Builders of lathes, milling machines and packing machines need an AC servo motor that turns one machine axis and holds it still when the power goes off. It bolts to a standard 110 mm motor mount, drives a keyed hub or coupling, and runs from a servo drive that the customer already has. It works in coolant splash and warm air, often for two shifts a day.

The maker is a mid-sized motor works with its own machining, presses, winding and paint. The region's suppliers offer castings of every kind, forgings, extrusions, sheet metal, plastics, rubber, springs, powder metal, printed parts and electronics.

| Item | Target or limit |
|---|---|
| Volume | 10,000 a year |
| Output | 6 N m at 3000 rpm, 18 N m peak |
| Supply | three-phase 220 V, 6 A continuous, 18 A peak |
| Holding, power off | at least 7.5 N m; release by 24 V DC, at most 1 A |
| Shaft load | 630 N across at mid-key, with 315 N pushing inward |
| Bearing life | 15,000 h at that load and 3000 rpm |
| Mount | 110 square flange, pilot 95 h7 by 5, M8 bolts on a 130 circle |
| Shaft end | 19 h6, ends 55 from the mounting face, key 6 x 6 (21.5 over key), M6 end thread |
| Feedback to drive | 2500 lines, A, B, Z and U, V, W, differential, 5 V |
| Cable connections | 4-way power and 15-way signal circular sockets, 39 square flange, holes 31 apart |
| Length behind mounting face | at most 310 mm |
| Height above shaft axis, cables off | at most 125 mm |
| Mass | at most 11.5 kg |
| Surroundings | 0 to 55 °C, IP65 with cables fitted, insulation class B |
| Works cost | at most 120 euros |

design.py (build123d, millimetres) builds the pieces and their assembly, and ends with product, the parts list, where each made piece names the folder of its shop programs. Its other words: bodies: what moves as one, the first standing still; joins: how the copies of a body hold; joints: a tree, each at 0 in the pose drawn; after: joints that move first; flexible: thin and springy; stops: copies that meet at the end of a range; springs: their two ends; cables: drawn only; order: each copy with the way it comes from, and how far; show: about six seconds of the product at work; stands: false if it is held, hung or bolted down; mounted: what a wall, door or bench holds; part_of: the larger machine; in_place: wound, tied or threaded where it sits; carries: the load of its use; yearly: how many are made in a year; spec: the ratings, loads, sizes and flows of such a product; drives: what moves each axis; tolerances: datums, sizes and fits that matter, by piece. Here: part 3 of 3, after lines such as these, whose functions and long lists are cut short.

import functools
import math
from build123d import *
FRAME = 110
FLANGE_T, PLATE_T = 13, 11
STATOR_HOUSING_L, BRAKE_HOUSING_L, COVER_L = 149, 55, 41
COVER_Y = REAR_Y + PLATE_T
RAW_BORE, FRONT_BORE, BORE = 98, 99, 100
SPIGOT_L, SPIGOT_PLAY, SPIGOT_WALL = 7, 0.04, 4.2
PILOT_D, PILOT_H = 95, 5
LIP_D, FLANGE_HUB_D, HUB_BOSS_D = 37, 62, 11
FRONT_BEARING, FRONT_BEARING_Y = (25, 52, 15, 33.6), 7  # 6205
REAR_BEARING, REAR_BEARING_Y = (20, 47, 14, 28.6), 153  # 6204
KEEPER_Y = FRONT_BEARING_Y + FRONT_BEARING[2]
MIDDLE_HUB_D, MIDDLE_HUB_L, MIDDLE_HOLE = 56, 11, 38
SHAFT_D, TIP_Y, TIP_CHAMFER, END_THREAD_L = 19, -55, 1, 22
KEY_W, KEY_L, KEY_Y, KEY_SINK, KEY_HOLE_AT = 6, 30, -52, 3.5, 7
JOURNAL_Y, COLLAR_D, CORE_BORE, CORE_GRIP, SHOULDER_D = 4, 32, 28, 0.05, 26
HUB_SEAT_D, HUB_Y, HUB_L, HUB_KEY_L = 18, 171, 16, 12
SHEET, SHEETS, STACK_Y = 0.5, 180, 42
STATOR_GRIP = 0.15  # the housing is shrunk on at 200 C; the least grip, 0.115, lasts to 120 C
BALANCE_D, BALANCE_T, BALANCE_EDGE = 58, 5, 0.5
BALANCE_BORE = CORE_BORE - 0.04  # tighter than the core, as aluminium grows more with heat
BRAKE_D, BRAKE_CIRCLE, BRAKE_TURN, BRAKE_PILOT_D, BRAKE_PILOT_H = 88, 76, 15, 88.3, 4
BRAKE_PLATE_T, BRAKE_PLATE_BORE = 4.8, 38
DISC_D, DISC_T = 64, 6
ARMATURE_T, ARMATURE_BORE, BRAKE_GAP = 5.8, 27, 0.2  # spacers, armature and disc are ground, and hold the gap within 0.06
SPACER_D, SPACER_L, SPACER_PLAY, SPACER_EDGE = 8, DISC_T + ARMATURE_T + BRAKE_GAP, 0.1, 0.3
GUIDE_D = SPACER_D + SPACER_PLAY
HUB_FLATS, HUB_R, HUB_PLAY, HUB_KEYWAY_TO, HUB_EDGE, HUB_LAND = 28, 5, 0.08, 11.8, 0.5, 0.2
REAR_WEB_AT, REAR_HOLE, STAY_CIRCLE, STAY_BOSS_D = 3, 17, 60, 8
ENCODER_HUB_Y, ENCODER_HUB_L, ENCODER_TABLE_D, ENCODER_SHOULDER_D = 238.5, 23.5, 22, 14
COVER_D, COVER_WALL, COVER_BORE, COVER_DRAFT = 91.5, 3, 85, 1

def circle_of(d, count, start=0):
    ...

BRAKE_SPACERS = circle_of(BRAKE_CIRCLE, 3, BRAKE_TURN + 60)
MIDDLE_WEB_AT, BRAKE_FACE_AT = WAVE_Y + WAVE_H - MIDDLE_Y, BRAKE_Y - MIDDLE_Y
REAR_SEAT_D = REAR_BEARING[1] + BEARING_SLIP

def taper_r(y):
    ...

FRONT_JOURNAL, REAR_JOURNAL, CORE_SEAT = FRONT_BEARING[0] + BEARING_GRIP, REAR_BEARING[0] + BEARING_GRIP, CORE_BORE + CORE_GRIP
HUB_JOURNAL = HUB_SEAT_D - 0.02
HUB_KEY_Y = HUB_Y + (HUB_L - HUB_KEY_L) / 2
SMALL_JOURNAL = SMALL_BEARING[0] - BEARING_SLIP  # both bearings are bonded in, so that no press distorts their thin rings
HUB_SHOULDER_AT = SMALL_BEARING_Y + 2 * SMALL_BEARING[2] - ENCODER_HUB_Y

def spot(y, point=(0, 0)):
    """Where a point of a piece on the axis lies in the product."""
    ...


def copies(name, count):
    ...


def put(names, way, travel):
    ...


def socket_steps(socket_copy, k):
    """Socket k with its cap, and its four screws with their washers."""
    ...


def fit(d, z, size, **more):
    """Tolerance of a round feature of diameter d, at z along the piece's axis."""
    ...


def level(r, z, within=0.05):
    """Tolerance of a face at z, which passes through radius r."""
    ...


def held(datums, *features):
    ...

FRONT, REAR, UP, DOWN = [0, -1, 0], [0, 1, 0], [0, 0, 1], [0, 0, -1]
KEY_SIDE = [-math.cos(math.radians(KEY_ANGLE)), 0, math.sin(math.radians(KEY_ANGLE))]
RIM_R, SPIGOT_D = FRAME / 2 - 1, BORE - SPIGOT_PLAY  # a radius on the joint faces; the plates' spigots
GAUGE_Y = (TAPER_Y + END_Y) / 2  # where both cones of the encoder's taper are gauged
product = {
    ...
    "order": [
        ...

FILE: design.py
        # the brake is built on its hub with the shaft upright, so that the disc goes on loose and in sight; its screws catch 2.5 before the springs press
        put("Hub key-1", KEY_SIDE, 5), put("Brake hub-1", REAR, 80), put("Hub snap ring-1", REAR, 64),
        put("Brake plate-1", REAR, 75), put(copies("Brake mounting screw, thread lock", 3), REAR, 20), put("Friction disc-1", REAR, 70), put("Brake armature-1", REAR, 64),
        put(copies("Brake spacer", 3), REAR, 14), put("@magnet", REAR, 58), put(copies("Brake screw, thread lock", 3), REAR, 48),
        # the lead is threaded through the housing's hole first and drawn out as the housing goes on; its two cores are then clamped in the plug
        put("Brake housing-1", REAR, 78), put("Lead grommet-1", UP, 14), put("Brake plug-1", UP, 10), put("@rear", REAR, 30), put(copies("Rear screw", 4), REAR, 78),
        # phasing: direct current from U to V holds the rotor; the hub is turned by its flats to the edge of track U and held while the taper screw
        # is tightened; the base is then trimmed in the arc slots, and their two screws lock it
        put("@encoder", REAR, 14), put("Taper screw, thread lock-1", REAR, 28), put(["Spring plate screw, thread lock-3", "Spring plate screw, thread lock-4"], REAR, 30),
        put("Encoder grommet-1", UP, 5), put("Board plug-1", UP, 5), put("Encoder cap-1", REAR, 20), put("@cover", REAR, 32), put(copies("Cover screw", 4), REAR, 48),
        put("Block gasket-1", UP, 5), put(copies("Gasket stop washer", 2), UP, 5), put("Connector block-1", UP, 5), put("Toothed washer-4", UP, 30), put("Earth lug-1", UP, 30),
        put(copies("Toothed washer", 3), UP, 30), put(copies("Block screw", 2), UP, 36), put("Earth screw-1", UP, 34),
        *socket_steps("Power socket-1", 0),
        put("Shaft seal-1", FRONT, 60), put("Shaft key-1", KEY_SIDE, 6),
    ],
    "show": [
        {"move": {"brake release": BRAKE_GAP}, "seconds": 0.4},
        {"move": {"shaft": 90}, "seconds": 0.8},
        {"move": {"shaft": -90}, "seconds": 1},
        {"move": {"shaft": 1080}, "seconds": 3.4},
        {"move": {"brake release": 0}, "seconds": 0.4},
    ],
    # registers have 0.01 to 0.07 of play; the faces that set the preload, the brake's hub and the encoder's seat are held within 0.05
    "tolerances": {
        "Front flange": held([(PILOT_D / 2 + 4, 0), (PILOT_D / 2, -PILOT_H / 2)],
                             fit(PILOT_D, -PILOT_H / 2, "h7", ra=1.6), fit(FRONT_BEARING[1], FRONT_BEARING_Y + 5, "H7", position=0.04, ra=1.6),
                             fit(FRONT_BORE - SPIGOT_PLAY, FLANGE_T + 1, "js6", position=0.04),
                             level(LIP_D / 2 + 4, FRONT_BEARING_Y), level(RIM_R, FLANGE_T)),
        "Stator housing": held([(RIM_R, 0), (BORE / 2, STATOR_HOUSING_L / 2)],
                               fit(BORE, STATOR_HOUSING_L / 2, "JS7", ra=1.6), fit(FRONT_BORE, SPIGOT_L, "JS7", position=0.04, ra=1.6), level(RIM_R, STATOR_HOUSING_L)),
        "Middle plate": held([(RIM_R, 0), (SPIGOT_D / 2, -1)],
                             fit(SPIGOT_D, -1, "js6"), fit(SPIGOT_D, PLATE_T + 1, "js6", position=0.04), fit(REAR_SEAT_D, 0, "JS7", position=0.04, ra=1.6),
                             level(MIDDLE_HOLE / 2 + 2, MIDDLE_WEB_AT), level(RIM_R, PLATE_T), level(BRAKE_D / 2 - 0.3, BRAKE_FACE_AT)),
        "Brake housing": held([(RIM_R, 0), (BORE / 2, SPIGOT_L)], fit(BORE, SPIGOT_L, "JS7", ra=1.6), level(RIM_R, BRAKE_HOUSING_L)),
        "Rear plate": held([(RIM_R, 0), (SPIGOT_D / 2, -1)],
                           fit(SPIGOT_D, -1, "js6"), fit(COVER_BORE - SPIGOT_PLAY, PLATE_T + 1, "js7"), {"at": [STAY_CIRCLE / 2 + 3, 0, PLATE_T], "place": 0.05}),
        "Encoder cover": held([(COVER_D / 2 - 1, 0)], fit(COVER_BORE, SPIGOT_L / 2, "JS7", ra=1.6)),
        "Stator lamination": held([(BORE / 2 - 3, 0)], fit(BORE + STATOR_GRIP, SHEET / 2, "js7")),  # the size of a ground carbide die
        "Balance ring": held([(BALANCE_D / 2 - 3, 0)], fit(BALANCE_BORE, BALANCE_T / 2, "H7")),
        "Shaft": held([(COLLAR_D / 2 - 1, KEEPER_Y), (FRONT_JOURNAL / 2, FRONT_BEARING_Y + 5)],
                      fit(SHAFT_D, KEY_Y + KEY_L, "h6", position=0.02, ra=0.8), fit(FRONT_JOURNAL, FRONT_BEARING_Y + 5, "js5", ra=0.4),
                      fit(REAR_JOURNAL, REAR_BEARING_Y + 5, "js5", position=0.02, ra=0.4), fit(CORE_SEAT, STACK_Y, "js6"), fit(HUB_JOURNAL, HUB_KEY_Y + 5, "js6"),
                      {"at": [0, 0, GAUGE_Y], "d": 2 * taper_r(GAUGE_Y), "size": "js6", "position": 0.02, "ra": 0.4},
                      level(SHOULDER_D / 2 - 1, REAR_BEARING_Y), level(HUB_JOURNAL / 2 + 0.55, HUB_Y)),
        "Encoder hub": held([(ENCODER_SHOULDER_D / 2 - 0.5, HUB_SHOULDER_AT), (SMALL_JOURNAL / 2, 5)],
                            fit(SMALL_JOURNAL, 5, "js6"), fit(2 * taper_r(GAUGE_Y), GAUGE_Y - ENCODER_HUB_Y, "JS7", position=0.02, ra=0.8)),
        "Brake plate": held([(DISC_D / 2, 0)], level(DISC_D / 2, BRAKE_PLATE_T, 0.02)),
        "Brake armature": held([(DISC_D / 2, 0)], level(DISC_D / 2, ARMATURE_T, 0.02),
                               *[{"at": [*p, ARMATURE_T / 2], "d": GUIDE_D, "size": "H7"} for p in BRAKE_SPACERS]),
        "Brake spacer": held([(SPACER_D / 2 - 1, 0)], level(SPACER_D / 2 - 1, SPACER_L, 0.015), fit(SPACER_D, SPACER_L / 2, "h8")),
        "Brake hub": held([(HUB_SEAT_D / 2 + 2, 0), (HUB_SEAT_D / 2, HUB_L / 2)], fit(HUB_SEAT_D, HUB_L / 2, "H7"),
                          *[{"at": [*p, HUB_L / 2], "place": 0.01} for p in circle_of(HUB_FLATS, 4, 45)]),
    },
    "stands": False,
    "mounted": ["Front flange-1"],
    "part_of": "machine tool",
    "carries": [{"on": ["Shaft-1"], "newtons": 630}],
    "spec": {
        "grams": 9600,
        "size": [FRAME, COVER_Y + COVER_L - TIP_Y, None],
        "volts": 220, "watts": 1800, "ip": 65, "rpm": 3000, "celsius": [0, 55], "ambient": 55,
        "mates": [["Front flange-1", "PCD 130"], ["Shaft-1", "M6"]],
        "loads": [{"on": "Shaft-1", "newtons": 630, "way": DOWN, "at": spot(KEY_Y + KEY_L / 2)}, {"on": "Shaft-1", "newtons": 315, "way": REAR, "at": spot(TIP_Y)},
                  {"joint": "shaft", "newton_metres": 18}],
    },
}
